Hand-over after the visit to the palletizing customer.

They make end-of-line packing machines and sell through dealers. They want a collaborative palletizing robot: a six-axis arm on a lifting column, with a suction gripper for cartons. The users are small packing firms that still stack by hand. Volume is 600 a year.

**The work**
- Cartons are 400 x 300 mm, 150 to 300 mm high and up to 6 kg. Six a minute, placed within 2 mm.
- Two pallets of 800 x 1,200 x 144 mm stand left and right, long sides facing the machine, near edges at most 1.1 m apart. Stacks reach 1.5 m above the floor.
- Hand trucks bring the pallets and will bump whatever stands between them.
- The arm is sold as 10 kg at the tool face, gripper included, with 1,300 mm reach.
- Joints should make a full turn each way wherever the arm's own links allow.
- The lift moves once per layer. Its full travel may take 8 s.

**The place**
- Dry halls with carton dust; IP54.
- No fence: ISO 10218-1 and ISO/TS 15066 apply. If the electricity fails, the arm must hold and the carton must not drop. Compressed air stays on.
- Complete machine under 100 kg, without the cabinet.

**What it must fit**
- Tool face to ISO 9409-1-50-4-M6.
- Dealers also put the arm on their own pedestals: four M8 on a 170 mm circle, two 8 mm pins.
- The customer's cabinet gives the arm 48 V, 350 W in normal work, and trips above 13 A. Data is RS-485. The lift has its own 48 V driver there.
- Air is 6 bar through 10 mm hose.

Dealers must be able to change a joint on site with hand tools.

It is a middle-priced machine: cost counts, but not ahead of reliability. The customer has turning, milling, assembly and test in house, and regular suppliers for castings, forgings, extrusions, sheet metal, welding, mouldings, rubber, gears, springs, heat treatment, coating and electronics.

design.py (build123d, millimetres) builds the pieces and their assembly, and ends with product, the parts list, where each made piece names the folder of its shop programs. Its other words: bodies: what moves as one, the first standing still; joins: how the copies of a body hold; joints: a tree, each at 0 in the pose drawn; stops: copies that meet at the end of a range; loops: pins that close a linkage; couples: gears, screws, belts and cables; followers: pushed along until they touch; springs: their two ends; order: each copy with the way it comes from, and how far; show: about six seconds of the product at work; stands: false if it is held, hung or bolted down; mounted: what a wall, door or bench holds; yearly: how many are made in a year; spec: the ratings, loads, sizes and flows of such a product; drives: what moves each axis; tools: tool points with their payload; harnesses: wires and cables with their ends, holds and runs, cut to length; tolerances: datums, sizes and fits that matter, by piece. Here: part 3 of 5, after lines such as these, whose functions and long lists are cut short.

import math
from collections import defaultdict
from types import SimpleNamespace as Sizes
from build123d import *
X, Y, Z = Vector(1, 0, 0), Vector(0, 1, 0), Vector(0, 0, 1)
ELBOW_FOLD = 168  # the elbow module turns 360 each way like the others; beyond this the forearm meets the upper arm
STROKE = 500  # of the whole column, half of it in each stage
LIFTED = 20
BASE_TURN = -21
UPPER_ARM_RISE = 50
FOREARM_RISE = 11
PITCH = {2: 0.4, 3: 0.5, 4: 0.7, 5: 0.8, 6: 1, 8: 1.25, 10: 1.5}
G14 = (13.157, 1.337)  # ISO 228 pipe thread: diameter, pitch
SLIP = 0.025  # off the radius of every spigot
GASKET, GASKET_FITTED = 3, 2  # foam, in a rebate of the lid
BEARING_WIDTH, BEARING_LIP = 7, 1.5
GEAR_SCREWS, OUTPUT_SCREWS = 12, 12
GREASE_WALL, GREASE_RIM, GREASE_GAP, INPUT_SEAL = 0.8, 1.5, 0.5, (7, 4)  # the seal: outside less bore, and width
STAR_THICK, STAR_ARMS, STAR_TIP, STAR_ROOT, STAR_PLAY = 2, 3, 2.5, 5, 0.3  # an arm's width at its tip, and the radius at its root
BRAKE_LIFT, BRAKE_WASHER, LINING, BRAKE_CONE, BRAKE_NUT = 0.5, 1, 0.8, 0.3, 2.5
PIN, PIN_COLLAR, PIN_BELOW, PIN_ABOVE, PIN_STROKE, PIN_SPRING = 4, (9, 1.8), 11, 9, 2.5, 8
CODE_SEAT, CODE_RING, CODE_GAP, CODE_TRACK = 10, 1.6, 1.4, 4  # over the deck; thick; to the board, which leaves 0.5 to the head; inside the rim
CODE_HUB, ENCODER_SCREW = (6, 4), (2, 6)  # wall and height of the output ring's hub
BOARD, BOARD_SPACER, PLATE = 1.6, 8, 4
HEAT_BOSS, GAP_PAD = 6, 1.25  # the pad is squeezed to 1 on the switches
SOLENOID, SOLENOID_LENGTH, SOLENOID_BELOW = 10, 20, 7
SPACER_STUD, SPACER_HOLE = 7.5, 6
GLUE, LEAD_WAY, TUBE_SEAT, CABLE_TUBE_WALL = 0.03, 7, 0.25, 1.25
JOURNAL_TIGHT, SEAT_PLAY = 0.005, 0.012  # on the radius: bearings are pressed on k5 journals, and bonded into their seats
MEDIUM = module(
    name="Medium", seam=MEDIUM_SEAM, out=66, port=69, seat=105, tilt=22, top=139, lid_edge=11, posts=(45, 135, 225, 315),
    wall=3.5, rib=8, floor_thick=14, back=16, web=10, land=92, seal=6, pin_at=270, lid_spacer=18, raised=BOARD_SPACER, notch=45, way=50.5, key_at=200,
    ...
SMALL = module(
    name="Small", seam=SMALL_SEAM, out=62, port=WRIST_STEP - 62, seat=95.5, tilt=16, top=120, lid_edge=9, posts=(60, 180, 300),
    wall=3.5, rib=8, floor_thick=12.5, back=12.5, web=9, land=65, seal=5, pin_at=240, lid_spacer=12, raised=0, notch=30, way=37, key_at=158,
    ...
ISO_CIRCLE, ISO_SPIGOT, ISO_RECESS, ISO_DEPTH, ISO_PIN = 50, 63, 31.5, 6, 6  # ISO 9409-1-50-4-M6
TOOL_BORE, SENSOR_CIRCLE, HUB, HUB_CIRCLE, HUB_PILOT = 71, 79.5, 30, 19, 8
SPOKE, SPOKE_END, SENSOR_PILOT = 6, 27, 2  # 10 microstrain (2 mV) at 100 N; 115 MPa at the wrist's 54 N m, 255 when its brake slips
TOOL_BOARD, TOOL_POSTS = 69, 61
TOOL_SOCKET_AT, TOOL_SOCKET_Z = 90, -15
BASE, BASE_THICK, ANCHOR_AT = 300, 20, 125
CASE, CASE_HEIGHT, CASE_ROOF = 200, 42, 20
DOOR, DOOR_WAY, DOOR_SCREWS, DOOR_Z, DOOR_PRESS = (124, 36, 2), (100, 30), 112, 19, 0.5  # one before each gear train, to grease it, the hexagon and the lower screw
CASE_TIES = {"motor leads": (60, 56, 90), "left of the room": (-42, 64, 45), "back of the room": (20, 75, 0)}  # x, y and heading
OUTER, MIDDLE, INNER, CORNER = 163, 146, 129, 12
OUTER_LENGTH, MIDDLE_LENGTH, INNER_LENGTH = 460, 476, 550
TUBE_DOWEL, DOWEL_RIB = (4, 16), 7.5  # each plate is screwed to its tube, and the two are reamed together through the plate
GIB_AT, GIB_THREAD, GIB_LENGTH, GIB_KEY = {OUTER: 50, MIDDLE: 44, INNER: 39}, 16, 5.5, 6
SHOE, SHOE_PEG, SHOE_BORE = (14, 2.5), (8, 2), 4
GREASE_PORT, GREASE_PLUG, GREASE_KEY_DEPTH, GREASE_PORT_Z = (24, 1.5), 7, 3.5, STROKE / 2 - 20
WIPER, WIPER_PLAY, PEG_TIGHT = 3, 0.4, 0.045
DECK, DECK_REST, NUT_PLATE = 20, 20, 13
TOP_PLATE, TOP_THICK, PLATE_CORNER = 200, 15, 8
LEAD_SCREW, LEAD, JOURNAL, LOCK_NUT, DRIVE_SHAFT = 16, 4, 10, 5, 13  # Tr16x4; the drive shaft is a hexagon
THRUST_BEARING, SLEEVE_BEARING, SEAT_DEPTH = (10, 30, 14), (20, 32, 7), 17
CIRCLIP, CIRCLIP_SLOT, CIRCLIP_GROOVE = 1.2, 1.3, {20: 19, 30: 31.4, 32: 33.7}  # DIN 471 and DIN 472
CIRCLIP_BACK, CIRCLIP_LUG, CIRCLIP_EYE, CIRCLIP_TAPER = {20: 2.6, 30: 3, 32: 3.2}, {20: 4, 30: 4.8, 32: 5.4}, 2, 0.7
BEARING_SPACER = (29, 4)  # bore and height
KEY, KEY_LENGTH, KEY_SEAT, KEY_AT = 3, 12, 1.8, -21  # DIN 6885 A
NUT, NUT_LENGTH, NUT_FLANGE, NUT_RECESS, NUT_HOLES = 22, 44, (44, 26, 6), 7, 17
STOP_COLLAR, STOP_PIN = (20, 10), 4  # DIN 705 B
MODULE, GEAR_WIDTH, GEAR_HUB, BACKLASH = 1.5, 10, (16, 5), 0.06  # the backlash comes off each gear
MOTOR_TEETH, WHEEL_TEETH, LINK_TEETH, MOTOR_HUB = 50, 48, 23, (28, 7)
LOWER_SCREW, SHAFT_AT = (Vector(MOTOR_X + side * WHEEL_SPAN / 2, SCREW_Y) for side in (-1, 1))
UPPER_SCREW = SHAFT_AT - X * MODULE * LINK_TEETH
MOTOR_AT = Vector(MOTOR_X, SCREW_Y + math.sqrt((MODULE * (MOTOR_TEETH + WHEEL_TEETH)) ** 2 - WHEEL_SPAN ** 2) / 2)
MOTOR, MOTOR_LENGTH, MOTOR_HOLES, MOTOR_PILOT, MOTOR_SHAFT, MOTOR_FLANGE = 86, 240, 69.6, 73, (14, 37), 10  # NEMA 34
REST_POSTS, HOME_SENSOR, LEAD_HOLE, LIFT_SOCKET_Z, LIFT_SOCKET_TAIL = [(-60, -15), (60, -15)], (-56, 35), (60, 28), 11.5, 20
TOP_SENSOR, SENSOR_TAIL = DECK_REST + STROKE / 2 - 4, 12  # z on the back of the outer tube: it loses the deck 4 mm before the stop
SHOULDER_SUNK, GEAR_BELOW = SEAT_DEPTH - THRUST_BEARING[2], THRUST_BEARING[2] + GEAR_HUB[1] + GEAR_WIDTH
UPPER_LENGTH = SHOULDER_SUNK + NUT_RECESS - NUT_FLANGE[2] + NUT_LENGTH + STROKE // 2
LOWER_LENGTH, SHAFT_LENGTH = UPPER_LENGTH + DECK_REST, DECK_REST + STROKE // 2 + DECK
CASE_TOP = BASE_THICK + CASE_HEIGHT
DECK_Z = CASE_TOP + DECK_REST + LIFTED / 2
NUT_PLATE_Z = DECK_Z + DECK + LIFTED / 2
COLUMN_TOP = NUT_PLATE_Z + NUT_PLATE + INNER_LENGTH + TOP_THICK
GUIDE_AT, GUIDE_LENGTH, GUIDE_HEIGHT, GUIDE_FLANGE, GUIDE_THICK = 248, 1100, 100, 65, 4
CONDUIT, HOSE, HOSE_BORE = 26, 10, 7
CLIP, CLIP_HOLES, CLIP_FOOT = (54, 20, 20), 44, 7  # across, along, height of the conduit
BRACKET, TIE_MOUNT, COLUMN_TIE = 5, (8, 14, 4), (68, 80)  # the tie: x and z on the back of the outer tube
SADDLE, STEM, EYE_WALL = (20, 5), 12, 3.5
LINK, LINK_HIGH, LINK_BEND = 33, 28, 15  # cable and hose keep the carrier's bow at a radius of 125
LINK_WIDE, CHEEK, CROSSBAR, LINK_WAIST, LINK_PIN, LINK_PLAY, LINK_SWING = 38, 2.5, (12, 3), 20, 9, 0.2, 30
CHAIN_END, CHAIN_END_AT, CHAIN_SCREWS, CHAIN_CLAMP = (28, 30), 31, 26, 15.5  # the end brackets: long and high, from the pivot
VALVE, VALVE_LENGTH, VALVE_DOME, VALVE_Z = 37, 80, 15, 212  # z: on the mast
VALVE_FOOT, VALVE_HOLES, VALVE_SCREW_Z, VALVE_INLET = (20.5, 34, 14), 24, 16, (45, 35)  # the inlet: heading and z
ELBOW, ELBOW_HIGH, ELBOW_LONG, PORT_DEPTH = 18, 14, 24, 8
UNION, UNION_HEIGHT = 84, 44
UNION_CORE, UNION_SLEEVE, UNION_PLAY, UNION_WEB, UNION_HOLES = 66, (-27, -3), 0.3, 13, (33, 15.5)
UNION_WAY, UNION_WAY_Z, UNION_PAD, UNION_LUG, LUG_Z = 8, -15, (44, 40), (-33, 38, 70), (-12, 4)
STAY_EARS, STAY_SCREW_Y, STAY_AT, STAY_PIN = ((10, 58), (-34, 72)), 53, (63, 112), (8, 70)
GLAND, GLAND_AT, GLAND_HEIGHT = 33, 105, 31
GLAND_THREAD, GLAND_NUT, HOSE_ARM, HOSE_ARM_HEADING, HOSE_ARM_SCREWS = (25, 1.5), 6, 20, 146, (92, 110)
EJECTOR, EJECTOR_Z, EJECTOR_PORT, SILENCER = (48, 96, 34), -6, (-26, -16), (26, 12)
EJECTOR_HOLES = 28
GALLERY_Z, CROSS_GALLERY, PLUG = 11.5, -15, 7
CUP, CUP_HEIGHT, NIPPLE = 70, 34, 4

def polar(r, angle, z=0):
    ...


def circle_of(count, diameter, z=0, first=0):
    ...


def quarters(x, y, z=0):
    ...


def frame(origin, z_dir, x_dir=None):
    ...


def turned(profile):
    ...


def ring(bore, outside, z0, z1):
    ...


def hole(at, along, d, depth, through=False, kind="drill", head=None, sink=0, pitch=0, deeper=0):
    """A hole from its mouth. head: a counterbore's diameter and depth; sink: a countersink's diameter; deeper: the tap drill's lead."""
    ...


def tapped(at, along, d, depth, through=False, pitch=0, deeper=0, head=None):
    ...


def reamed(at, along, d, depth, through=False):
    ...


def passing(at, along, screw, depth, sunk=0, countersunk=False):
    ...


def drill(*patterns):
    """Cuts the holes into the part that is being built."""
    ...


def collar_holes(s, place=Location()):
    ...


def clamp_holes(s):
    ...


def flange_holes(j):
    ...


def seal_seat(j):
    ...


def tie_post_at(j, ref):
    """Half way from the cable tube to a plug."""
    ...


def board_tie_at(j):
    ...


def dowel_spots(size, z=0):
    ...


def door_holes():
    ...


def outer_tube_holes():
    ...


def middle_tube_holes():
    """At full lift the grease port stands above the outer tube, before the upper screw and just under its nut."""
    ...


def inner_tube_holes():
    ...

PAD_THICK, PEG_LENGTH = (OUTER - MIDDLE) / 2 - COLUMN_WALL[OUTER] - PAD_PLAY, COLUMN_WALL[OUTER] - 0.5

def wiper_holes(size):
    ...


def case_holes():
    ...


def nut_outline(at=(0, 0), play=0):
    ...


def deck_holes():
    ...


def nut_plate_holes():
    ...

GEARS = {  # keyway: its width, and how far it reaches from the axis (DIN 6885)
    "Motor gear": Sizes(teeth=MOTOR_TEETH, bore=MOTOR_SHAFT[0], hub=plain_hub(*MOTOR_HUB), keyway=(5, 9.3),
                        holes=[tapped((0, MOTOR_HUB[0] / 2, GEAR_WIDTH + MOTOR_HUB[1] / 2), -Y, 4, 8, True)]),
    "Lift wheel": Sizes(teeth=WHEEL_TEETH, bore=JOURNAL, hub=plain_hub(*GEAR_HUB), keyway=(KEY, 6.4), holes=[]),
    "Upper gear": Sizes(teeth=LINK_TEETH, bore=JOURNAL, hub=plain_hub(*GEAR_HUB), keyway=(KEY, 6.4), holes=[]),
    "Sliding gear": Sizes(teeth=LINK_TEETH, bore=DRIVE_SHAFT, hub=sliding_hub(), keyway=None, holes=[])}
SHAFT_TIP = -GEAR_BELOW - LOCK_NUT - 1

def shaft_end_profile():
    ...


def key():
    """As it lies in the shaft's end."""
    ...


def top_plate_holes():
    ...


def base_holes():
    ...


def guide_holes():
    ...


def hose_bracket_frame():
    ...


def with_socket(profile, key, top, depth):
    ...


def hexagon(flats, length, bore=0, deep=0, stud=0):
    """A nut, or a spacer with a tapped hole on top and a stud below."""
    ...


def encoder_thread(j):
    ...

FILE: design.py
def strain_gauges():
    """One foil with a bridge on each spoke."""
    with BuildPart() as part:
        with BuildSketch():
            Circle(TOOL_POSTS / 2 + 3.6 + 0.9)
            Circle(TOOL_POSTS / 2 + 3.4, mode=Mode.SUBTRACT)
            with PolarLocations((HUB + TOOL_POSTS) / 4 + 2, 4):
                Rectangle((TOOL_POSTS - HUB) / 2 + 4, SPOKE - 2)
        extrude(amount=0.3)
        with Locations((-SPOKE_END, 0, 0)):
            Box(5, SPOKE - 2, 1.5, align=(Align.CENTER, Align.CENTER, Align.MIN))
    return part.part


def stop_pin_hole(z=0):
    return [hole((0, STOP_COLLAR[0] / 2, z + STOP_COLLAR[1] / 2), -Y, STOP_PIN, STOP_COLLAR[0], True)]


def lead_screw(length):
    """Its lower end is that of the drive shaft; the upper has a cross-drilled spigot for the stop collar."""
    spigot, top = JOURNAL / 2 - SLIP, length + STOP_COLLAR[1]
    with BuildPart() as part:
        add(turned([*shaft_end_profile(), (LEAD_SCREW / 2, 0, 0.6), (LEAD_SCREW / 2, length, 1), (spigot, length), (spigot, top, 0.5), (0, top)]))
        add(key(), mode=Mode.SUBTRACT)
        drill(stop_pin_hole(length))
    return part.part


def stop_collar():
    with BuildPart() as part:
        add(ring(JOURNAL, STOP_COLLAR[0], 0, STOP_COLLAR[1]))
        drill(stop_pin_hole())
    return part.part


def lead_nut():
    with BuildPart() as part:
        extrude(nut_outline(), amount=NUT_FLANGE[2])
        add(ring(0, NUT, 0, NUT_LENGTH))
        drill([hole((0, 0), Z, LEAD_SCREW + 0.1, NUT_LENGTH, True)], [tapped((side * NUT_HOLES, 0), Z, 4, NUT_FLANGE[2], True) for side in (-1, 1)])
    return part.part


def circlip(size):
    """It tapers toward its gap, which has a lug for the pliers at each side."""
    groove, lug, gap = CIRCLIP_GROOVE[size], CIRCLIP_LUG[size], size / 6
    side = 1 if groove < size else -1
    edges = [(groove / 2, 0), (groove / 2 + side * (CIRCLIP_BACK[size] - CIRCLIP_TAPER), -side * CIRCLIP_TAPER)]
    eye_r = (groove + side * (lug + 0.1)) / 2
    with BuildPart() as part:
        with BuildSketch():
            for (r, x), mode in zip(sorted(edges, reverse=True), (Mode.ADD, Mode.SUBTRACT)):
                with Locations((x, 0)):
                    Circle(r, mode=mode)
            Rectangle(size, gap + lug, align=(Align.MIN, Align.CENTER), mode=Mode.SUBTRACT)
            with Locations(*((math.sqrt(eye_r ** 2 - y * y), y) for y in ((gap + lug) / 2, -(gap + lug) / 2))):
                Circle((lug - 0.1) / 2)
                Circle(CIRCLIP_EYE / 2, mode=Mode.SUBTRACT)
        extrude(amount=CIRCLIP)
    return part.part


def lift_motor():
    corners = quarters(MOTOR_HOLES / 2, MOTOR_HOLES / 2)
    with BuildPart() as part:
        with BuildSketch():
            RectangleRounded(MOTOR, MOTOR, 7)
        extrude(amount=MOTOR_LENGTH)
        with BuildSketch(Plane.XY.offset(MOTOR_FLANGE)):
            with Locations(*quarters(MOTOR / 2, MOTOR / 2)):
                RectangleRounded(30, 30, 6)
        extrude(amount=MOTOR_LENGTH, mode=Mode.SUBTRACT)
        add(ring(0, MOTOR_PILOT, -1.6, 0))
        drill([passing(at, Z, 5, MOTOR_FLANGE) for at in corners], [hole((0, 0, -1.6), Z, MOTOR_SHAFT[0] + 0.06, 150, True)])
        add(ring(0, 51, 14, 121), mode=Mode.SUBTRACT)
    return part.part


def lift_motor_shaft():
    d, length = MOTOR_SHAFT
    with BuildPart() as part:
        add(turned([(0, -length), (d / 2 - 0.01, -length, 0.6), (d / 2 - 0.01, 148), (0, 148)]))
        add(ring(0, 50, 14.1, 120.9))
        with Locations((d / 2, 0, 12 - length)):
            Box(4, 5, 20)
    return part.part


def home_sensor():
    with BuildPart() as part:
        add(ring(0, 8, -CASE_ROOF, DECK_REST - 1))
        add(hexagon(13, 4))
    return part.part


def top_sensor():
    with BuildPart() as part:
        add(ring(0, 8, -DOWEL_RIB, SENSOR_TAIL))
        add(hexagon(13, 4))
    return part.part


def adjuster_cap():
    """Its shank is pushed into a gib plug's hexagon, and ends short of the shoe's peg."""
    r = GIB_KEY / 2 + 0.05 + PEG_TIGHT
    return turned([(0, -2.5), (r, -2.5, 0.3), (r, 0), (4.5, 0), (4.5, 1, 0.3), (0, 1)])


def anchor(d, grip):
    """Stud, washer and nut, only as far as they stand above the floor"""
    with BuildPart() as part:
        add(hexagon(1.5 * d + 1, d))
        add([ring(0, 2 * d, 0, d / 5), turned([(0, -grip), (d / 2, -grip), (d / 2, 2 * d, 1), (0, 2 * d)])])
    return part.part


def clip_holes():
    return [passing((side * CLIP_HOLES / 2, 0, CLIP_FOOT), -Z, 5, CLIP_FOOT) for side in (-1, 1)]


def conduit_clip():
    """The conduit runs along y; the clip stands on z = 0."""
    across, along, high = CLIP
    with BuildPart() as part:
        with BuildSketch(Plane.XZ):
            RectangleRounded(across, CLIP_FOOT, 1, align=(Align.CENTER, Align.MIN))
            Rectangle(CONDUIT, high, align=(Align.CENTER, Align.MIN))
            with Locations((0, high)):
                Circle(CONDUIT / 2 + 3)
                Circle(CONDUIT / 2, mode=Mode.SUBTRACT)
        extrude(amount=along / 2, both=True)
        drill(clip_holes())
    return part.part


def tie_mount():
    """The cable lies along x; the tie passes under the bridge."""
    with BuildPart() as part:
        Box(*TIE_MOUNT, align=(Align.CENTER, Align.CENTER, Align.MIN))
        with Locations(Z * TIE_MOUNT[2] / 2):
            Box(4, TIE_MOUNT[1], 1.6, mode=Mode.SUBTRACT)
    return part.part


def arm_strap(s):
    return ring(s.tube, s.tube + 2 * s.thick, -s.wide / 2, s.wide / 2)


def eye_frame(s):
    return Pos(s.out, 0, s.along) * Rot(s.swivel, 0, 0) * Rot(0, s.lean, 0)


def strap_holder(s):
    """A saddle across the strap, a stem, and an eye for the conduit."""
    seat, eye = X * (s.tube / 2 + s.thick), Plane(eye_frame(s))
    toward = eye.to_local_coords(seat)
    stem = eye.from_local_coords(Vector(toward.X, toward.Y).normalized() * (CONDUIT / 2 + EYE_WALL / 2)) - seat
    with BuildPart() as part:
        with Locations(seat):
            Box(2 * SADDLE[1], SADDLE[0], max(s.wide + 3, STEM + 1))
        add([frame(seat, stem) * ring(0, STEM, 0, stem.length), eye.location * ring(0, CONDUIT + 2 * EYE_WALL, -CLIP[1] / 2, CLIP[1] / 2)])
        add([ring(0, s.tube, -s.out, s.out), arm_strap(s), eye.location * ring(0, CONDUIT, -s.out, s.out)], mode=Mode.SUBTRACT)
    return part.part


def chain_link(eyes=True, pins=True):
    """Its outer cheeks have eyes at x = 0, its inner ones pins one pitch on. The stops between the cheeks are left out"""
    outer, inner = LINK_WIDE / 2 - CHEEK, LINK_WIDE / 2 - 2 * CHEEK - LINK_PLAY
    with BuildPart() as part:
        for x, z in [(0, outer)] * eyes + [(LINK, inner)] * pins:
            with BuildSketch(Plane.XY.offset(z)):
                with Locations((x, 0)):
                    Circle(LINK_HIGH / 2)
                with Locations((x / 2 + LINK / 4, 0)):
                    Rectangle(LINK / 2, LINK_WAIST)
                Circle((LINK_PIN + LINK_PLAY) / 2, mode=Mode.SUBTRACT)
            extrude(amount=CHEEK)
        with Locations((LINK / 2, 0, inner)):
            Box(LINK - LINK_HIGH - 1, LINK_HIGH, LINK_WIDE / 2 - inner, align=(Align.CENTER, Align.CENTER, Align.MIN))
        with Locations(*((LINK / 2, side * (LINK_HIGH - CROSSBAR[1]) / 2) for side in (-1, 1))):
            Box(*CROSSBAR, inner + 1, align=(Align.CENTER, Align.CENTER, Align.MIN))
        if pins:
            add(Pos(X * LINK) * ring(0, LINK_PIN, inner, LINK_WIDE / 2))
        mirror(about=Plane.XY)
    return part.part

def chain_end_holes():
    return [passing((CHAIN_END_AT, CHAIN_END[1] / 2, side * CHAIN_SCREWS / 2), -Y, 4, CHAIN_END[1], sunk=9.5) for side in (-1, 1)]


def chain_end(moving):
    """Half a link on a pivot at x = 0, and a block that clamps cable and hose; it is screwed down on its -y face."""
    with BuildPart() as part:
        add(Pos(X * LINK) * Rot(0, 0, 180) * chain_link(eyes=False) if moving else chain_link(pins=False))
        with BuildSketch(Plane.YZ.offset(CHAIN_END_AT)):
            RectangleRounded(CHAIN_END[1], LINK_WIDE, 0.8)
            Circle(CHAIN_CLAMP / 2, mode=Mode.SUBTRACT)
        extrude(amount=CHAIN_END[0] / 2, both=True)
        drill(chain_end_holes())
    return part.part


def air_port(at, along):
    return tapped(at, along, G14[0], PORT_DEPTH, pitch=G14[1])


def valve_holes():
    heading, z = VALVE_INLET
    return Sizes(ports=[air_port(polar(VALVE / 2 + 0.5, heading, z), polar(-1, heading)), air_port((0, 0), Z)],
                 screws=[passing((VALVE / 2, side * VALVE_HOLES / 2, VALVE_SCREW_Z), -X, 4, VALVE, sunk=VALVE - VALVE_FOOT[0]) for side in (-1, 1)])


def valve():
    """Air comes in at the side and leaves below; the coil lies under the dome, and the foot faces -x."""
    with BuildPart() as part:
        add(turned([(0, 0), (VALVE / 2, 0, 4), (VALVE / 2, VALVE_LENGTH), (0, VALVE_LENGTH)]))
        fillet(part.edges().sort_by(Axis.Z)[-1], VALVE_DOME)
        with Locations((-VALVE / 2, 0, VALVE_SCREW_Z)):
            Box(*VALVE_FOOT, align=(Align.MIN, Align.CENTER, Align.CENTER))
        inlet = valve_holes().ports[0]
        add(frame(inlet.at, inlet.along) * ring(0, ELBOW, 0, PORT_DEPTH))
        drill(*vars(valve_holes()).values())
    return part.part


def air_elbow():
    """Screwed in at z = 0; the hose is pushed in from +x."""
    with BuildPart() as part:
        add(hexagon(ELBOW - 1, 4))
        add(turned([(0, -6), (G14[0] / 2, -6, 0.8), (G14[0] / 2, ELBOW_HIGH), (0, ELBOW_HIGH)]))
        add(frame(Z * ELBOW_HIGH, X) * turned([(0, -ELBOW / 2), (ELBOW / 2, -ELBOW / 2, 2), (ELBOW / 2, ELBOW_LONG, 1), (0, ELBOW_LONG)]))
        drill([hole((0, 0, -6), Z, HOSE_BORE, ELBOW_HIGH + 6), hole((ELBOW_LONG, 0, ELBOW_HIGH), -X, HOSE_BORE + 1, ELBOW_LONG + 4)])
    return part.part


def union_rotor_holes():
    return Sizes(tool=[passing(at, Z, 6, UNION_HEIGHT, sunk=UNION_HEIGHT - UNION_WEB) for at in circle_of(4, ISO_CIRCLE, -UNION_HEIGHT, 45)],
                 pin=[reamed(polar(ISO_CIRCLE / 2, TOOL_SOCKET_AT), -Z, ISO_PIN, 6)],
                 plate=[tapped(at, Z, 6, UNION_HEIGHT + UNION_SLEEVE[0] - UNION_PLAY, True) for at in quarters(*UNION_HOLES, -UNION_HEIGHT)],
                 ways=[hole((-UNION_CORE / 2, 0, UNION_WAY_Z), X, UNION_WAY, UNION_CORE / 2 + CROSS_GALLERY),
                       hole((CROSS_GALLERY, 0, -UNION_HEIGHT), Z, UNION_WAY + 1, UNION_HEIGHT + UNION_WAY_Z + 5)])


def union_rotor():
    pilot, (low, high) = ISO_RECESS / 2 - SLIP, UNION_SLEEVE
    waist = [(UNION / 2, low - UNION_PLAY), (UNION_CORE / 2, low - UNION_PLAY), (UNION_CORE / 2, high + UNION_PLAY), (UNION / 2, high + UNION_PLAY)]
    with BuildPart() as part:
        add(turned([(0, -UNION_HEIGHT), (UNION / 2, -UNION_HEIGHT, 1), *waist, (UNION / 2, 0, 1), (pilot, 0), (pilot, 4, 0.6), (0, 4)]))
        drill(*vars(union_rotor_holes()).values())
    return part.part


def union_sleeve_holes():
    return Sizes(ejector=[tapped((-UNION_PAD[0], side * EJECTOR_HOLES / 2, UNION_WAY_Z), X, 4, 8.5) for side in (-1, 1)],
                 bracket=[tapped((hose_bracket_frame() * Pos(X * x)).position, -Z, 5, 13) for x in HOSE_ARM_SCREWS], stay=[tapped(polar(*STAY_AT, LUG_Z[1]), -Z, 6, 13, deeper=1)])


def union_sleeve():
    """A groove in its bore joins the ejector's pad to the rotor's way at every angle."""
    left, right, back = UNION_LUG
    with BuildPart() as part:
        with BuildSketch(Plane.XY.offset(LUG_Z[0])):
            with Locations(((left + right) / 2, back / 2)):
                RectangleRounded(right - left, back, 6)
        extrude(amount=LUG_Z[1] - LUG_Z[0])
        add(ring(0, 2 * SMALL.r + 3, UNION_SLEEVE[1], LUG_Z[1]), mode=Mode.SUBTRACT)
        with BuildSketch(Plane.XY.offset(UNION_SLEEVE[0])):
            Circle(UNION / 2)
            Rectangle(*UNION_PAD, align=(Align.MAX, Align.CENTER))
        extrude(amount=UNION_SLEEVE[1] - UNION_SLEEVE[0])
        add([ring(0, UNION_CORE + 4 * SLIP, *UNION_SLEEVE), ring(0, UNION_CORE + 4, UNION_WAY_Z - 6, UNION_WAY_Z + 6)], mode=Mode.SUBTRACT)
        drill(*vars(union_sleeve_holes()).values(), [hole((-UNION_PAD[0], 0, UNION_WAY_Z), X, UNION_WAY, UNION_PAD[0] - UNION_CORE / 2, True)])
    return part.part


def stay_pin():
    d, length = STAY_PIN
    return with_socket([(0, -11), (3, -11, 0.7), (3, 0), (d / 2, 0), (d / 2, length), (6.5, length), (6.5, length + 5.5, 0.6), (0, length + 5.5)], 4, length + 5.5, 3.3)


def ejector_holes():
    (long, wide, _), (x, z), low = EJECTOR, EJECTOR_PORT, UNION_WAY_Z - EJECTOR_Z
    return Sizes(ports=[air_port((x, -wide / 2, z), Y), air_port((SILENCER[0] / 2 - long, 0), -Z)], suction=[hole((0, 0, low), -X, UNION_WAY, long - SILENCER[0] / 2)],
                 screws=[passing((-long, side * EJECTOR_HOLES / 2, low), X, 4, long, sunk=20) for side in (-1, 1)])


def ejector():
    """Sucks through its face at x = 0; air comes in at the front and leaves through the silencer on top. Its nozzles are left out"""
    with BuildPart() as part:
        Box(*EJECTOR, align=(Align.MAX, Align.CENTER, Align.MAX))
        fillet(part.edges().filter_by(Axis.Y), 3)
        drill(*vars(ejector_holes()).values())
    return part.part


def silencer():
    d, high = SILENCER
    return turned([(4, -6), (G14[0] / 2, -6, 0.8), (G14[0] / 2, 0), (d / 2, 0, 1), (d / 2, high, 2), (0, high), (0, high - 3), (4, high - 3)])


def conduit_gland():
    """The conduit ends in it, and the hose runs on through its thread."""
    seat, low, r = GLAND_HEIGHT - CLIP[1], -BRACKET - GLAND_NUT, GLAND_THREAD[0] / 2
    with BuildPart() as part:
        add(hexagon(GLAND + 1, 5))
        add(turned([(0, low), (r, low, 0.8), (r, 0), (GLAND / 2, 0), (GLAND / 2, GLAND_HEIGHT, 1.5), (0, GLAND_HEIGHT)]))
        add([ring(0, CONDUIT, seat, GLAND_HEIGHT), ring(0, 2 * r - 5, low, seat)], mode=Mode.SUBTRACT)
    return part.part


def cup_holder():
    barb = [(r, -NIPPLE - z) for r, z in ((6, 0), (6, 5), (7.2, 5), (7.2, 5.5), (5.5, 8), (0, 8))]
    with BuildPart() as part:
        add(Pos(Z * -NIPPLE) * hexagon(17, NIPPLE))
        add(turned([(0, 6), (G14[0] / 2, 6, 0.8), (G14[0] / 2, -NIPPLE), *barb]))
        drill([hole((0, 0, 6), -Z, 6, NIPPLE + 14, True)])
    return part.part


def suction_cup():
    r = CUP / 2
    return turned([(5.8, 0), (20, 0), (r, -8, 2), (21, -19), (r, 0.8 - CUP_HEIGHT), (r, -CUP_HEIGHT), (r - 2, -CUP_HEIGHT), (17.5, -19), (r - 6, -8.5), (19, -3), (9, -5), (5.8, -5)])


# ---------------------------------------------------------------- Where each copy stands, what holds it, and when it goes in

PIECES, TIES, PLACES, BODIES = {}, {}, defaultdict(list), defaultdict(list, frame=[])
JOINS, JOINTS, LOOPS, COUPLES, FOLLOWERS, DRIVES, STOPS, SPRINGS, ORDER = [], [], [], [], [], [], [], [], []
BRIGHT, GREY, BLUE, BLACK_RUBBER = "aluminium", "#8c8884 paint", "#9cc6e8 plastic", "black rubber"
AL, EXTRUDED, CAST, SHEET = "aluminium 6061-T6", "aluminium 6063-T6", "aluminium A356", "aluminium 5052-H32"


def made(name, material, finish, **more):
    PIECES[name] = {"folder": name.lower().replace(" ", "_"), "material": material, "finish": finish, **more}
    return name


def bought(name, sold_as, finish=None, grams=None, **more):
    PIECES[name] = {"bought": sold_as, **({"finish": finish} if finish else {}), **({"grams": grams} if grams else {}), **more}
    return name


def thread(male, d, pitch, start, end):
    return {"male": male, "d": d, "pitch": pitch, "from": Vector(start), "to": Vector(end)}


def threads_of(holes):
    return [thread(False, h.d, h.pitch, h.at, h.at + h.along * h.depth) for h in holes]


def fit(piece, at, body):
    PLACES[piece].append(at)
    BODIES[body].append(f"{piece}-{len(PLACES[piece])}")
    return BODIES[body][-1]


def way(at, local=Z):
    return (at * Pos(local)).position - at.position


def spot(at, *local):
    return (at * Pos(*local)).position


def put(copies, direction, travel):
    return {"put": [copies] if isinstance(copies, str) else list(copies), "from": direction, "travel": travel}


def group(name, first, *steps):
    return {"group": name, "steps": [{"put": [first] if isinstance(first, str) else first}, *steps]}


def join(kind, copy, *others):
    JOINS.extend([copy, other, kind] for other in others)


def screws(d, length, holes, at, body, kind="Cap", finish=None):
    """Steps that put a screw into each hole, those of one direction together."""
    # Screws, set screws and lock nuts are pre-coated with thread locker, which also seals the tapped holes that go through
    standard = {"Cap": "ISO4762", "Sunk": "ISO10642", "Button": "ISO7380"}[kind]
    piece, steps = bought(f"{kind} screw M{d}x{length}", f"{standard} M{d}x{length}", finish or ("stainless steel" if kind == "Button" else None)), {}
    for h in holes:
        place = at * frame(h.at + h.along * (h.head[1] if h.head else 0), -h.along)
        steps.setdefault(tuple(round(v, 3) for v in h.along), put([], way(place), length + 15 + (h.head[1] if h.head else 0)))["put"].append(fit(piece, place, body))
    return list(steps.values())


def bearing(bore, outside, width, at, shaft, shaft_body, seat, seat_body, seated="press"):
    """Without a shaft, a nut clamps its inner ring; without a seat, its outer ring floats."""
    code, grams = {(30, 42): ("6806", 24), (25, 37): ("6805", 0), (20, 32): ("6804", 0), (17, 23): ("6703", 4), (15, 21): ("6702", 4), (12, 18): ("6701", 3), (10, 30): ("3200", 51)}[bore, outside]
    sold_as = f"{'double-row angular' if code == '3200' else 'sealed'} ball bearing {code} {bore}x{outside}x{width}" if grams else f"BEARING {code}"
    inner = fit(bought(f"Bearing {code} inner ring", sold_as, "steel", grams / 3), at, shaft_body)
    outer = fit(bought(f"Bearing {code} outer ring", sold_as, "steel", grams * 2 / 3), at, seat_body)
    if shaft:
        join("press", inner, shaft)
    if seat:
        join(seated, outer, seat)
    return [inner, outer]


def hinge(name, on, moves, at, **more):
    JOINTS.append({"name": name, "type": "hinge", "on": on, "moves": moves, "at": at.position, "axis": way(at), **more})


def pads(holes, at, tube, body, inside):
    """One row of a guide: pads, plugs and shoes go in from the side on which they glide."""
    PIECES[tube.removesuffix("-1")].setdefault("threads", []).extend(threads_of(holes.gibs))

    def in_pairs(piece, row, sunk):
        steps = []
        for pair in zip(row[::2], row[1::2]):
            out = pair[0].along if inside else -pair[0].along
            steps.append(put([fit(piece, at * frame(h.at + h.along * h.depth * inside - out * sunk, out, Z.cross(out)), body) for h in pair], out, 12))
        return steps, [copy for step in steps for copy in step["put"]]

    plug = made("Gib plug", "free-cutting steel 11SMnPb30", "zinc steel", threads=[thread(True, GIB_THREAD, 1, Z * 0, Z * -GIB_LENGTH)])
    pad_steps, fixed = in_pairs(made("Glide pad", "acetal (POM)", "white plastic"), holes.pads, 0)
    plug_steps, plugs = in_pairs(plug, holes.gibs, SHOE[1] - PAD_THICK)
    shoe_steps, shoes = in_pairs(made("Gib shoe", "acetal (POM)", "white plastic"), holes.gibs, SHOE[1] - PAD_THICK)
    join("press", tube, *fixed)
    for pair in zip(shoes, plugs):
        join("press", *pair)
    return pad_steps + plug_steps + shoe_steps


def tube_dowels(size, at, plate, body, side=Z):
    pins = [fit(bought("Tube dowel", "ISO2338 {}x{}".format(*TUBE_DOWEL)), at * Pos(p), body) for p in dowel_spots(size, -TUBE_DOWEL[1] / 2)]
    join("press", plate, *pins)
    return put(pins, side, 15)


def place_circlip(size, at, body):
    clip = bought(f"Circlip {size}", f"retaining clip DIN {471 if CIRCLIP_GROOVE[size] < size else 472} {size}x{CIRCLIP}", "blackened steel", size / 20, flexible=True, material="spring steel")
    return put(fit(clip, at, body), Z, 20)


def thrust_bearing(at, shaft_body, plate, body):
    return [put(bearing(*THRUST_BEARING, at * Pos(Z * -THRUST_BEARING[2]), None, shaft_body, plate, body), Z, 25), place_circlip(THRUST_BEARING[1], at, body)]


def meshed(turn, teeth, centre, other_teeth, other_centre):
    """How far a gear is turned to mesh with one that is turned by turn."""
    toward = math.degrees(math.atan2(other_centre.Y - centre.Y, other_centre.X - centre.X))
    return (toward + 180 + 180 / other_teeth + (toward - turn) * teeth / other_teeth) % (360 / other_teeth)


def place_gear(name, at, body):
    """Keyed on a shaft's end; the lock nut clamps it against the bearing."""
    gear = fit(made(name, "steel C45", "blackened steel"), at * Pos(Z * -GEAR_BELOW), body)
    feather = fit(bought("Key", f"DIN 6885 key {KEY}x{KEY}x{KEY_LENGTH}", "steel", 1), at, body)
    lock = fit(bought("Lock nut", "ISO4035 M10x1"), at * Pos(Z * (-GEAR_BELOW - LOCK_NUT)), body)
    return gear, [put(feather, way(at, X), 4), put(gear, -Z, 40), put(lock, -Z, 20)]


def place_lead_screw(name, hand, at, at_plate, holes, length, body, nut_body):
    """Should the bronze thread wear through, the stage settles on the steel safety nut."""
    sold_as = f"trapezoidal lead screw Tr16x4 {hand} x {length} with machined ends, and bronze flange nut with built-in steel safety nut"
    s = Sizes(screw=fit(bought(f"{name} lead screw", sold_as, "steel", round(1.3 * length, -1), threads=[thread(True, JOURNAL, 1, Z * (1 - GEAR_BELOW), Z * SHAFT_TIP)]), at, body))
    taps = [thread(False, 4, PITCH[4], X * side * NUT_HOLES, X * side * NUT_HOLES + Z * NUT_FLANGE[2]) for side in (-1, 1)]
    s.nut = fit(bought(f"{name} lead nut", sold_as, "brass", 95, threads=taps), at_plate * Pos(at.position.X, at.position.Y, NUT_RECESS - NUT_FLANGE[2]), nut_body)
    s.collar = fit(bought("Stop collar", f"DIN 705 B collar {JOURNAL}", "zinc steel", 17), at * Pos(Z * length), body)
    mouth = stop_pin_hole(length)[0]
    pin = fit(bought("Stop pin", f"ISO2338 {STOP_PIN}x{STOP_COLLAR[0]}"), at * frame(mouth.at, mouth.along), body)
    join("press", pin, s.collar, s.screw)
    s.steps = [put([s.screw, s.nut], -Z, length), *screws(4, 12, holes.nut, at_plate, nut_body), put(s.collar, Z, 15), put(pin, way(at, Y), 25)]
    return s


def place_column():
    """The motor's gear turns the lower screw, which lifts the middle tube, and a hexagon shaft. A gear that slides on this turns the upper screw, which lifts the inner tube.

    Like other lift columns it is made for 10% duty: it moves once for each layer of cartons.
    """
    at_case, at_outer, at_deck, at_plate = (Pos(Z * z) for z in (BASE_THICK, CASE_TOP, DECK_Z, NUT_PLATE_Z))
    at_middle, at_inner, at_top = at_deck * Pos(Z * DECK), at_plate * Pos(Z * NUT_PLATE), Pos(Z * (COLUMN_TOP - TOP_THICK))
    case, outer = fit(made("Gear case", AL, BRIGHT), at_case, "frame"), fit(made("Outer tube", EXTRUDED, BRIGHT), at_outer, "frame")
    deck, middle = fit(made("Middle deck", AL, BRIGHT), at_deck, "middle stage"), fit(made("Middle tube", EXTRUDED, BRIGHT), at_middle, "middle stage")
    plate, inner = fit(made("Nut plate", AL, BRIGHT), at_plate, "top stage"), fit(made("Inner tube", EXTRUDED, BRIGHT), at_inner, "top stage")
    top = fit(made("Top plate", AL, BRIGHT), at_top, "top stage")
    lower_turn, shaft_turn = (meshed(0, MOTOR_TEETH, MOTOR_AT, WHEEL_TEETH, at) for at in (LOWER_SCREW, SHAFT_AT))
    at_lower, at_shaft, at_sleeve, at_upper = (on * Pos(at - Z * SHOULDER_SUNK) * Rot(0, 0, turn) for on, at, turn in (
        (at_outer, LOWER_SCREW, lower_turn), (at_outer, SHAFT_AT, shaft_turn), (at_middle, SHAFT_AT, shaft_turn),
        (at_middle, UPPER_SCREW, meshed(shaft_turn, LINK_TEETH, SHAFT_AT, LINK_TEETH, UPPER_SCREW))))
    lower = place_lead_screw("Lower", "right-hand", at_lower, at_deck, deck_holes(), LOWER_LENGTH, "lower screw", "middle stage")
    upper = place_lead_screw("Upper", "left-hand", at_upper, at_plate, nut_plate_holes(), UPPER_LENGTH, "upper screw", "top stage")
    hexagon_shaft = fit(made("Drive shaft", "steel C45", "blackened steel"), at_shaft, "drive shaft")
    (lower_wheel, lower_steps), (shaft_wheel, shaft_steps) = place_gear("Lift wheel", at_lower, "lower screw"), place_gear("Lift wheel", at_shaft, "drive shaft")
    upper_gear, upper_steps = place_gear("Upper gear", at_upper, "upper screw")
    sliding = fit(made("Sliding gear", "phosphor bronze", "bronze"), at_sleeve * Pos(Z * -GEAR_BELOW), "sliding gear")
    at_race = at_sleeve * Pos(Z * -THRUST_BEARING[2])
    at_motor, at_clips = at_outer * Pos(MOTOR_AT), at_race * Pos(Z * SLEEVE_BEARING[2])
    sold_as = "NEMA 34 brushless servo gearmotor 48 V 11 A 400 W, ratio 5, 6 N m at 600 rpm, with multi-turn absolute encoder and 24 V brake"
    motor, shaft = fit(bought("Lift motor", sold_as, "black paint", 4200), at_motor, "frame"), fit(bought("Lift motor shaft", sold_as, "steel", 900), at_motor, "lift rotor")
    at_pinion = at_motor * frame(Z * (GEAR_WIDTH - GEAR_BELOW - SHOULDER_SUNK), -Z, X)
    pinion, tap = fit(made("Motor gear", "steel C45", "blackened steel"), at_pinion, "lift rotor"), GEARS["Motor gear"].holes[0]
    grub = fit(bought("Set screw", "ISO4026 M4x6"), at_pinion * frame(tap.at + tap.along, -tap.along), "lift rotor")
    post = bought("Rest post", f"hexagon spacer M6 x {DECK_REST}", "zinc steel", 15, threads=[thread(True, 6, 1, Z * 0, Z * -8)])
    posts = [fit(post, at_outer * Pos(*at), "frame") for at in REST_POSTS]
    home, limit = (bought(f"{name} sensor", f"inductive sensor M8 24 V, {kind}, 3 mm on all metals", "stainless steel", grams, threads=[thread(True, 8, 1, Z * 0, Z * -wall)])
                   for name, kind, grams, wall in (("Home", "long", 18, CASE_ROOF), ("Top", "short, with its lead at the side", 10, DOWEL_RIB)))
    socket = bought("Lift socket", "M17 hybrid panel socket, 4 + 12 poles", "chrome", 40, threads=[thread(True, 16, 1.5, Z * 0, Z * -12)])
    port = middle_tube_holes().grease[0]
    cap = made("Grease plug", AL, BRIGHT, threads=[thread(True, *GREASE_PORT, Z * 0, Z * -GREASE_PLUG)])
    PIECES["Middle tube"]["threads"] = threads_of([port])
    covers = []  # the wipers' screws take 1 N m only
    for name, size, at, body in (("Outer", OUTER, at_outer * Pos(Z * OUTER_LENGTH), "frame"), ("Middle", MIDDLE, at_middle * Pos(Z * MIDDLE_LENGTH), "middle stage")):
        covers += [put(fit(made(f"{name} wiper", "acetal (POM)", "black plastic"), at, body), Z, 200), *screws(6, 12, wiper_holes(size), at, body, "Button")]
    for at in (at_case * frame((0, -CASE / 2, DOOR_Z), -Y, X), at_outer * frame((0, -OUTER / 2, DOOR_Z), -Y, X)):
        at_door = at * Pos(Z * GASKET_FITTED)
        door, sheet = fit(made("Service door", SHEET, BRIGHT), at_door, "frame"), fit(made("Door gasket", "foam", "dark grey plastic"), at, "frame")
        join("glue", sheet, door)
        name = f"door {door[-1]}"
        covers += [group(name, door, put(sheet, Y, 10)), put(f"@{name}", -Y, 20), *screws(4, 8, door_holes(), at_door, "frame", "Button")]
    socket_caps, socket_cap = [], bought("Adjuster cap", f"push-in cap for a {GIB_KEY} mm hexagon socket", "black plastic", 0.2)
    for h in outer_tube_holes().gibs:
        at = at_outer * frame(h.at + h.along * (h.depth + PAD_THICK - SHOE[1] - GIB_LENGTH), -h.along)
        socket_caps.append(fit(socket_cap, at, "frame"))
        covers.append(put(socket_caps[-1], way(at), 15))
    ORDER.append(group(
        "column", inner, *pads(inner_tube_holes(), at_inner, inner, "top stage", False),
        group("nut plate", plate, tube_dowels(INNER, at_inner, plate, "top stage"), *upper.steps), put("@nut plate", -Z, 300), *screws(6, 20, nut_plate_holes().tube, at_plate, "top stage"),
        group("middle tube", middle, *pads(middle_tube_holes(), at_middle, middle, "middle stage", True),
              put(fit(cap, at_middle * frame(port.at, -Y, X), "middle stage"), -Y, 15)), put("@middle tube", Z, 650),
        group("deck", deck, *thrust_bearing(at_upper, "upper screw", deck, "middle stage"),
              put(bearing(*SLEEVE_BEARING, at_race, sliding, "sliding gear", deck, "middle stage"), Z, 25), put(sliding, -Z, 30), place_circlip(SLEEVE_BEARING[0], at_clips, "sliding gear"),
              put(fit(made("Bearing spacer", AL, BRIGHT), at_clips, "middle stage"), Z, 20), place_circlip(SLEEVE_BEARING[1], at_clips * Pos(Z * BEARING_SPACER[1]), "middle stage"),
              *pads(deck_holes(), at_deck, deck, "middle stage", False), tube_dowels(MIDDLE, at_middle, deck, "middle stage"), *lower.steps),
        put("@deck", -Z, 300), *screws(6, 35, deck_holes().tube, at_deck, "middle stage"), *upper_steps,
        group("outer tube", outer, *pads(outer_tube_holes(), at_outer, outer, "frame", True)), put("@outer tube", Z, 750),
        group("gear case", case, *thrust_bearing(at_lower, "lower screw", case, "frame"), *thrust_bearing(at_shaft, "drive shaft", case, "frame"),
              put(posts, Z, 20), tube_dowels(OUTER, at_outer, case, "frame"),
              *(place_tie(name, frame((x, y, CASE_TOP - CASE_ROOF), -Z, polar(1, heading)), case, "frame") for name, (x, y, heading) in CASE_TIES.items()),
              put(fit(home, at_outer * Pos(*HOME_SENSOR), "frame"), Z, 30), put(fit(socket, at_case * frame(case_holes().socket[0].at, Y), "frame"), Y, 30),
              put([motor, shaft], Z, 60), *screws(5, 20, [passing(h.at + Z * MOTOR_FLANGE, -Z, 5, 0) for h in case_holes().motor], at_case, "frame"),
              put(pinion, -Z, 40), put(grub, -Y, 15), put(hexagon_shaft, Z, 50), *shaft_steps),
        put("@gear case", -Z, 300), *screws(6, 30, case_holes().tube, at_case, "frame"), *lower_steps,
        *covers, put(fit(limit, at_outer * frame(outer_tube_holes().sensor[0].at, Y), "frame"), Y, 20),
        group("top plate", top, tube_dowels(INNER, at_top, top, "top stage", -Z)), put("@top plate", Z, 30), *screws(6, 20, top_plate_holes().tube, at_top, "top stage")))
    ORDER.extend([put("@column", Z, 50), *screws(8, 55, case_holes().base, at_case, "frame")])
    join("clamp", f"Circlip {SLEEVE_BEARING[0]}-1", sliding)
    for pair in zip(socket_caps, [copy for copy in BODIES["frame"] if copy.startswith("Gib plug")]):
        join("press", *pair)

    travel = [-LIFTED / 2, (STROKE - LIFTED) / 2]
    for name, on, moves, rest, screw in (("lift", "frame", "middle stage", [deck, posts[0]], lower), ("upper lift", "middle stage", "top stage", [plate, deck], upper)):
        JOINTS.append({"name": name, "type": "slide", "on": on, "moves": moves, "at": Z * CASE_TOP, "axis": Z, "range": travel})
        STOPS.extend([{"joint": name, "at": travel[0], "between": rest}, {"joint": name, "at": travel[1], "between": [screw.nut, screw.collar]}])
    for name, on, at in (("lift rotor", "frame", at_motor), ("lower screw", "frame", at_lower), ("drive shaft", "frame", at_shaft),
                         ("sliding gear", "middle stage", at_sleeve), ("upper screw", "middle stage", at_upper)):
        hinge(name, on, name, at)
    COUPLES.extend([
        {"follows": "lower screw", "drive": "lift", "ratio": -360 / LEAD, "between": [lower.screw, lower.nut], "unit": True},
        {"follows": "lift rotor", "drive": "lower screw", "ratio": -WHEEL_TEETH / MOTOR_TEETH, "between": [pinion, lower_wheel]},
        {"follows": "drive shaft", "drive": "lift rotor", "ratio": -MOTOR_TEETH / WHEEL_TEETH, "between": [shaft_wheel, pinion]},
        {"follows": "sliding gear", "drive": "drive shaft", "ratio": 1, "between": [sliding, hexagon_shaft]},
        {"follows": "upper screw", "drive": "sliding gear", "ratio": -1, "between": [upper_gear, sliding]},
        {"follows": "upper lift", "drive": "upper screw", "ratio": LEAD / 360, "between": [upper.nut, upper.screw], "unit": True, "left": True}])
    # The top plate moves twice as far as this slide: 3000 N at 40 mm/s here are 1500 N at 80 mm/s there.
    DRIVES.append({"joint": "lift", "by": [motor, shaft], "rated": 3000, "peak": 4500, "speed": 40, "brake": True})


def place_base():
    plate = fit(made("Base plate", "mild steel S235", "dark grey paint"), Location(), "frame")
    anchors = [fit(bought("Base anchor", "wedge anchor M12 with nut and washer", "zinc steel", 55), Pos(h.at), "frame") for h in base_holes().anchors]
    guides = []
    for turn in (0, 180):
        at = Rot(0, 0, turn) * Pos(-GUIDE_AT, 0)
        guides.append(fit(made("Pallet guide", "stainless steel 304", "stainless steel"), at, "frame"))
        anchors += [fit(bought("Guide anchor", "wedge anchor M10 with nut and washer", "blackened steel", 27), at * Pos(h.at), "frame") for h in guide_holes()]
    ORDER.extend([{"put": [plate]}, put(guides, Z, 30), put(anchors, Z, 40)])
    return [plate, *guides, *anchors]


# Rated: the motor's torque x 101 x 0.8, at most the gear's mean torque (281, 140, 51 N m). Peak: the controller's limit, under the gear's (433, 204, 70 N m).
RATINGS = {  # grams of circular spline, inner and outer ring, flexspline, cam, stator and rotor; N m of the motor, rated and peak; degrees a second; N of the brake's disc spring
    "Large": ((620, 900, 1050, 230, 300, 720, 380), 3.6, 281, 330, 120, 470),
    "Medium": ((230, 400, 510, 110, 150, 400, 190), 1.65, 133, 150, 180, 290),
    "Small": ((65, 160, 280, 45, 50, 180, 80), 0.55, 44, 54, 180, 140)}
ZERO = {"base": -150 - BASE_TURN, "shoulder": -UPPER_ARM_RISE, "elbow": UPPER_ARM_RISE - FOREARM_RISE,
        "wrist 1": -FOREARM_RISE, "wrist 2": 0, "wrist 3": BASE_TURN}

def place_joint(axis, j, at, at_flange, body, output_body, housing_moves):
    """One module, built aside."""
    name, up, spin = j.name, way(at), f"{axis} rotor"
    grams, torque, rated, peak, speed, clamp = RATINGS[name]
    # The gears are ordered with twelve holes in each ring, on the circles drawn; the catalogue patterns differ
    gear = f"strain wave reducer, hat type, high torque, size {j.size}, ratio 100, with crossed roller bearing"
    motor = f"frameless servo motor {j.stator} x {j.stack} 48 V {torque} N m {j.amps} A, {round(speed * 101 / 6, -2):g} rpm"
    m = Sizes(j=j, at=at, axis=axis, body=body, housing=fit(made(f"{name} housing", CAST, GREY), at, body))
    m.flange = fit(made(f"{name} output flange", "aluminium 7075-T6", BRIGHT), at_flange, output_body)
    tube = fit(made(f"{name} cable tube", AL, BRIGHT), at_flange, output_body)
    shaft = fit(made(f"{name} motor shaft", "steel C45", "blackened steel"), at, spin)
    wall = fit(made(f"{name} grease wall", AL, BRIGHT), at, body)
    ring_from = j.back + j.spline_width
    ring_threads = [thread(False, j.bolt, PITCH[j.bolt], p, p + Z * 2 * j.bolt) for p in circle_of(OUTPUT_SCREWS, j.output_circle, ring_from, 15)]
    spline = fit(bought(f"{name} circular spline", gear, "steel", grams[0]), at_flange, output_body)
    inner = fit(bought(f"{name} main bearing inner ring", gear, "steel", grams[1], threads=ring_threads), at_flange, output_body)
    outer = fit(bought(f"{name} main bearing outer ring", gear, "steel", grams[2]), at, body)
    flex = fit(bought(f"{name} flexspline", gear, "blackened steel", grams[3]), at, body)
    cam = fit(bought(f"{name} wave generator", gear, "steel", grams[4]), at, spin)
    m.stator = fit(bought(f"{name} stator", motor, "copper", grams[5]), at, body)
    magnets = fit(bought(f"{name} rotor", motor, "steel", grams[6]), at, spin)
    seal = fit(bought(f"{name} output seal", f"shaft seal {j.land}x{j.gear}x{j.seal}", BLACK_RUBBER, j.land // 4, material="rubber NBR"), at * Pos(Z * (j.gap + 1)), body)
    rear = bearing(j.journal, j.bearing, BEARING_WIDTH, at * Pos(Z * j.rear_bearing), shaft, spin, m.housing, body, "glue")
    front = bearing(j.journal, j.bearing, BEARING_WIDTH, at * Pos(Z * j.front_bearing), shaft, spin, None, output_body)
    preload = bought(f"{name} bearing spring", f"disc spring for a {j.bearing} mm ball bearing, 1.3 high, 60 N", "blackened steel", 2, flexible=True, material="spring steel")
    preload = fit(preload, at * frame(Z * j.front_bearing, -Z), output_body)
    lip = bought(f"{name} input seal", f"shaft seal {j.seal_land}x{j.seal_land + INPUT_SEAL[0]}x{INPUT_SEAL[1]}", BLACK_RUBBER, 3, material="rubber FKM")
    lip = fit(lip, at * frame(Z * (seal_seat(j) + INPUT_SEAL[1]), -Z), body)
    washer = made(f"{name} brake washer", "spring steel", "steel")
    lining = bought(f"{name} brake lining", f"dry friction washer {j.tail} x {j.lining} x {LINING}, friction 0.4", "#4a3b2a plastic", j.lining // 20, material="phenolic laminate")
    outside, strip = j.disc_spring
    cone = bought(f"{name} brake disc spring", f"disc spring {outside} x {j.tail + 0.4} x {strip}, {2 * strip + 0.2:g} high, {clamp} N as fitted", "blackened steel", round(outside * strip / 7, 1),
                  flexible=True, material="spring steel")
    nut = bought(f"{name} brake nut", f"thin hexagon nut M{j.tail}x1", "zinc steel", j.tail // 5, threads=[thread(False, j.tail, 1, Z * 0, Z * BRAKE_NUT)])
    brake = [fit(piece, at * Pos(Z * z), spin) for piece, z in (
        (made(f"{name} shaft spacer", "steel C45", "blackened steel"), j.brake - j.shaft_spacer),
        (washer, j.brake), (lining, j.star - LINING), (made(f"{name} brake star", "spring steel", "steel"), j.star), (lining, j.star + STAR_THICK),
        (washer, j.brake_top - BRAKE_WASHER), (cone, j.brake_top), (nut, j.nut))]
    at_pin = at * Pos(polar(j.pin_r, j.pin_at, j.deck))
    pin = fit(made("Brake pin", "case-hardening steel 16MnCr5", "blackened steel"), at_pin, f"{axis} brake pin")
    spring = fit(made("Brake spring", "spring steel", "steel"), at_pin * Pos(Z * -(PIN_BELOW + PIN_SPRING)), body)
    # It is pulled in with 48 V for 0.1 s, which gives 1.3 N over the whole stroke against the spring's 0.64 to 0.96 N, and then held on its pole at a quarter duty.
    # It is screwed in, with thread locker, until its seated plunger just holds the collar on the deck.
    solenoid = "tubular push solenoid 12 V 1.5 W, 48 V at 6% duty"
    coil_thread = [thread(True, SOLENOID, 1, Z * (SOLENOID_BELOW + PLATE + 1), Z * (SOLENOID_BELOW - 1))]
    m.coil = fit(bought("Brake solenoid", solenoid, "zinc steel", 11, threads=coil_thread), at * Pos(polar(j.pin_r, j.pin_at, j.plate - SOLENOID_BELOW)), body)
    plunger = fit(bought("Brake solenoid plunger", solenoid, "steel", 2), at_pin * Pos(Z * PIN_ABOVE), f"{axis} plunger")
    # Each code ring has two tracks of 32 and 31 pole pairs on a steel back. Their field dies away within 2 mm, and the heads read only its differences.
    code = f"absolute nonius code ring {j.code_ring} mm, multipole on a steel carrier"
    fast = fit(bought(f"{name} motor encoder ring", f"{code}, bore {j.code_bore}", "blackened steel", j.code_ring // 6), at * Pos(Z * j.code), spin)
    at_slow, tap, (d, long) = at * Pos(Z * (j.board + BOARD + CODE_GAP)) * Rot(0, 0, j.key_at), encoder_thread(j), ENCODER_SCREW
    slow = fit(bought(f"{name} output encoder ring", f"{code} with hub, bore {j.tube}", "blackened steel", j.code_ring // 2,
                      threads=[thread(False, d, PITCH[d], tap.at, tap.at + tap.along * tap.depth)]), at_slow, output_body)
    grub = fit(bought("Encoder set screw", f"ISO4026 M{d}x{long}"), at_slow * frame((j.tube / 2 + JOURNAL_TIGHT + long, 0, tap.at.Z), X), output_body)
    m.board = fit(made(f"{name} drive board", "FR4", "green plastic"), at * Pos(Z * j.board), body)
    m.plate = fit(made(f"{name} heat plate", AL, BRIGHT), at * Pos(Z * j.plate), body)
    steady = bearing(j.tube, j.tube_bearing, PLATE, at * Pos(Z * j.plate), tube, output_body, m.plate, body, "glue")
    pad = bought(f"{name} gap pad", f"thermal gap pad {j.pad[0]} x {j.pad[1]} x {GAP_PAD}, 5 W/mK, insulating", "#d9a5b3 plastic", 0.3, material="silicone")
    gap_pads = [fit(pad, at * Pos(x, y, j.plate - HEAT_BOSS - GAP_PAD / 2), body) for x, y, _ in j.bridges]
    bush = fit(bought(f"{name} cable bush", f"nylon cable bush for a {j.tube - 2 * CABLE_TUBE_WALL} mm hole", "white plastic", 0.3, material="PA6"), at_flange * Pos(Z * j.mouth), output_body)
    m.inner_plug = "J5" if output_body == "tool" else "J1"
    m.at_post = at * Pos(Z * j.plate + tie_post_at(j, m.inner_plug)) * Rot(0, 0, j.plugs[m.inner_plug][1])
    m.post = fit(bought("Tie post", "push-in stand-off for a cable tie, heat-stabilised", "black plastic", 0.7), m.at_post, body)
    m.board_post = fit(bought("Board tie post", "push-in post for a cable tie, for a 3 mm hole in a board", "black plastic", 0.3), at * Pos(board_tie_at(j) + Z * (j.board + BOARD)), body)
    spacers = []
    for length, z in [(BOARD_SPACER, j.board + BOARD), (j.lid_spacer, j.plate + PLATE)] + [(j.raised, j.post_top)] * bool(j.raised):
        ends = [thread(True, 3, 0.5, Z * 0, Z * -SPACER_STUD), thread(False, 3, 0.5, Z * length, Z * (length - SPACER_HOLE))]
        spacer = bought(f"Spacer M3x{length}", f"hexagon spacer M3 x {length}, male and female", "chrome", 1 + length // 5, material="brass C360", threads=ends)
        spacers.append([fit(spacer, at * Rot(0, 0, angle) * Pos(j.post_r, 0, z), body) for angle in j.posts])
    join("glue", m.housing, m.stator, wall)
    join("glue", shaft, magnets, cam, fast)
    join("press", seal, m.housing)
    join("press", lip, wall)
    join("press", tube, m.flange, bush)
    join("glue", m.plate, *gap_pads)
    join("press", m.post, m.plate)
    join("press", m.board_post, m.board)
    m.group = group(
        axis, m.housing, put(m.stator, -up, j.deck),
        group(f"{axis} shaft", shaft, put(magnets, up, 60), put(rear, up, 30)), put(f"@{axis} shaft", -up, j.board),
        group(f"{axis} wall", wall, put(lip, -up, 10)), put(f"@{axis} wall", -up, j.stack_from), put([flex, outer, inner, spline, cam], -up, j.shoulder),
        *screws(j.bolt, j.gear_screw, [passing(p, Z, j.bolt, 0) for p in circle_of(GEAR_SCREWS, j.gear_circle, ring_from + 2, 15)], at, body), put(front, -up, 25), put(seal, -up, 20),
        group(f"{axis} output", m.flange, put(tube, -up, j.top), put(preload, up, j.top)), put(f"@{axis} output", -up, j.top),
        *screws(j.bolt, j.output_screw, flange_holes(j), at_flange, output_body),
        *(put(copies, up, 70) for copies in (spring, pin, *brake, fast, *spacers[2:], m.board, m.board_post, spacers[0], slow)), put(grub, way(at_slow, X), 12),
        group(f"{axis} plate", m.plate, put(steady, up, 10), put([m.coil, plunger], up, 25), put(m.post, up, 10), put(gap_pads, -up, 10)),
        put(f"@{axis} plate", up, 60), put(spacers[1], up, 60), put(bush, up, 20))

    swing = ELBOW_FOLD if j is MEDIUM else 360
    hinge(axis, *((output_body, body) if housing_moves else (body, output_body)), at, range=[ZERO[axis] - swing, ZERO[axis] + swing])
    hinge(spin, body, spin, at)
    COUPLES.append({"follows": spin, "drive": axis, "ratio": -101 if housing_moves else 101, "between": [cam, flex if housing_moves else spline], "unit": True})
    DRIVES.append({"joint": axis, "by": [m.stator, magnets], "rated": rated, "peak": peak, "speed": speed, "brake": True})
    # Drawn released: the solenoid holds the pin's collar 0.5 under the star. Without power the spring lifts it between the arms, and the plunger with it.
    slide = {"type": "slide", "on": body, "at": at_pin.position, "axis": up, "range": [0, PIN_STROKE]}
    JOINTS.extend([{"name": f"{axis} solenoid", "moves": f"{axis} plunger", **slide, "holds_by": [plunger, m.coil]}, {"name": f"{axis} brake", "moves": f"{axis} brake pin", **slide}])
    FOLLOWERS.append({"joint": f"{axis} brake", "between": [pin, plunger], "toward": 1})
    STOPS.extend({"joint": f"{axis} solenoid", "at": end, "between": [plunger, m.coil]} for end in (0, PIN_STROKE))
    SPRINGS.append({"copy": spring, "from": [body, spot(at_pin, Z * -(PIN_BELOW + PIN_SPRING))], "to": [f"{axis} brake pin", spot(at_pin, Z * -PIN_BELOW)]})
    return m


def close_seam(name, s, at, body, port, spigot):
    """Clamps or screws a seam, and covers it."""
    if s.clamped:
        halves = [at, at * Rot(0, 0, 180)]
        for place in halves:
            half = fit(made(f"{name} clamp half", "aluminium 7075-T6", BRIGHT), place, body)
            join("clamp", half, port, spigot)
            ORDER.append(put(half, way(place, Y), s.r + 10))
        for place in halves:
            ORDER.extend(screws(5, 16, clamp_holes(s)[:1], place, body))
    else:
        ORDER.extend(screws(4, 10, collar_holes(s), at, body, "Sunk"))
        ORDER.append({"put": [fit(made(f"{name} slide ring", "PTFE", "white plastic", flexible=True), at, body)], "in_place": "opened"})
    ORDER.append({"put": [fit(made(f"{name} flat ring", "rubber NBR", BLACK_RUBBER), at, body)], "in_place": "opened"})


def place_tie(name, at, on, body):
    mount = fit(bought("Tie mount", "adhesive cable tie mount", "black plastic", 0.5), at, body)
    join("glue", mount, on)
    TIES[name] = Sizes(copy=mount, at=at)
    return put(mount, way(at), 10)


def place_arm_tube(name, at_root, root_length, at_head, body):
    """The turned ends are laser-welded to the drawn tube, and the welds are dressed flush."""
    root, head = fit(made(f"{name} root", AL, BRIGHT), at_root, body), fit(made(f"{name} head", AL, BRIGHT), at_head, body)
    tube = fit(made(f"{name} tube", AL, BRIGHT), at_root * Pos(Z * root_length), body)
    join("weld", tube, root, head)
    ORDER.extend([group(f"{body} tube", tube, put(root, -way(at_root), 30), put(head, -way(at_head), 30)), put(f"@{body} tube", way(at_root), 40)])
    return root, head
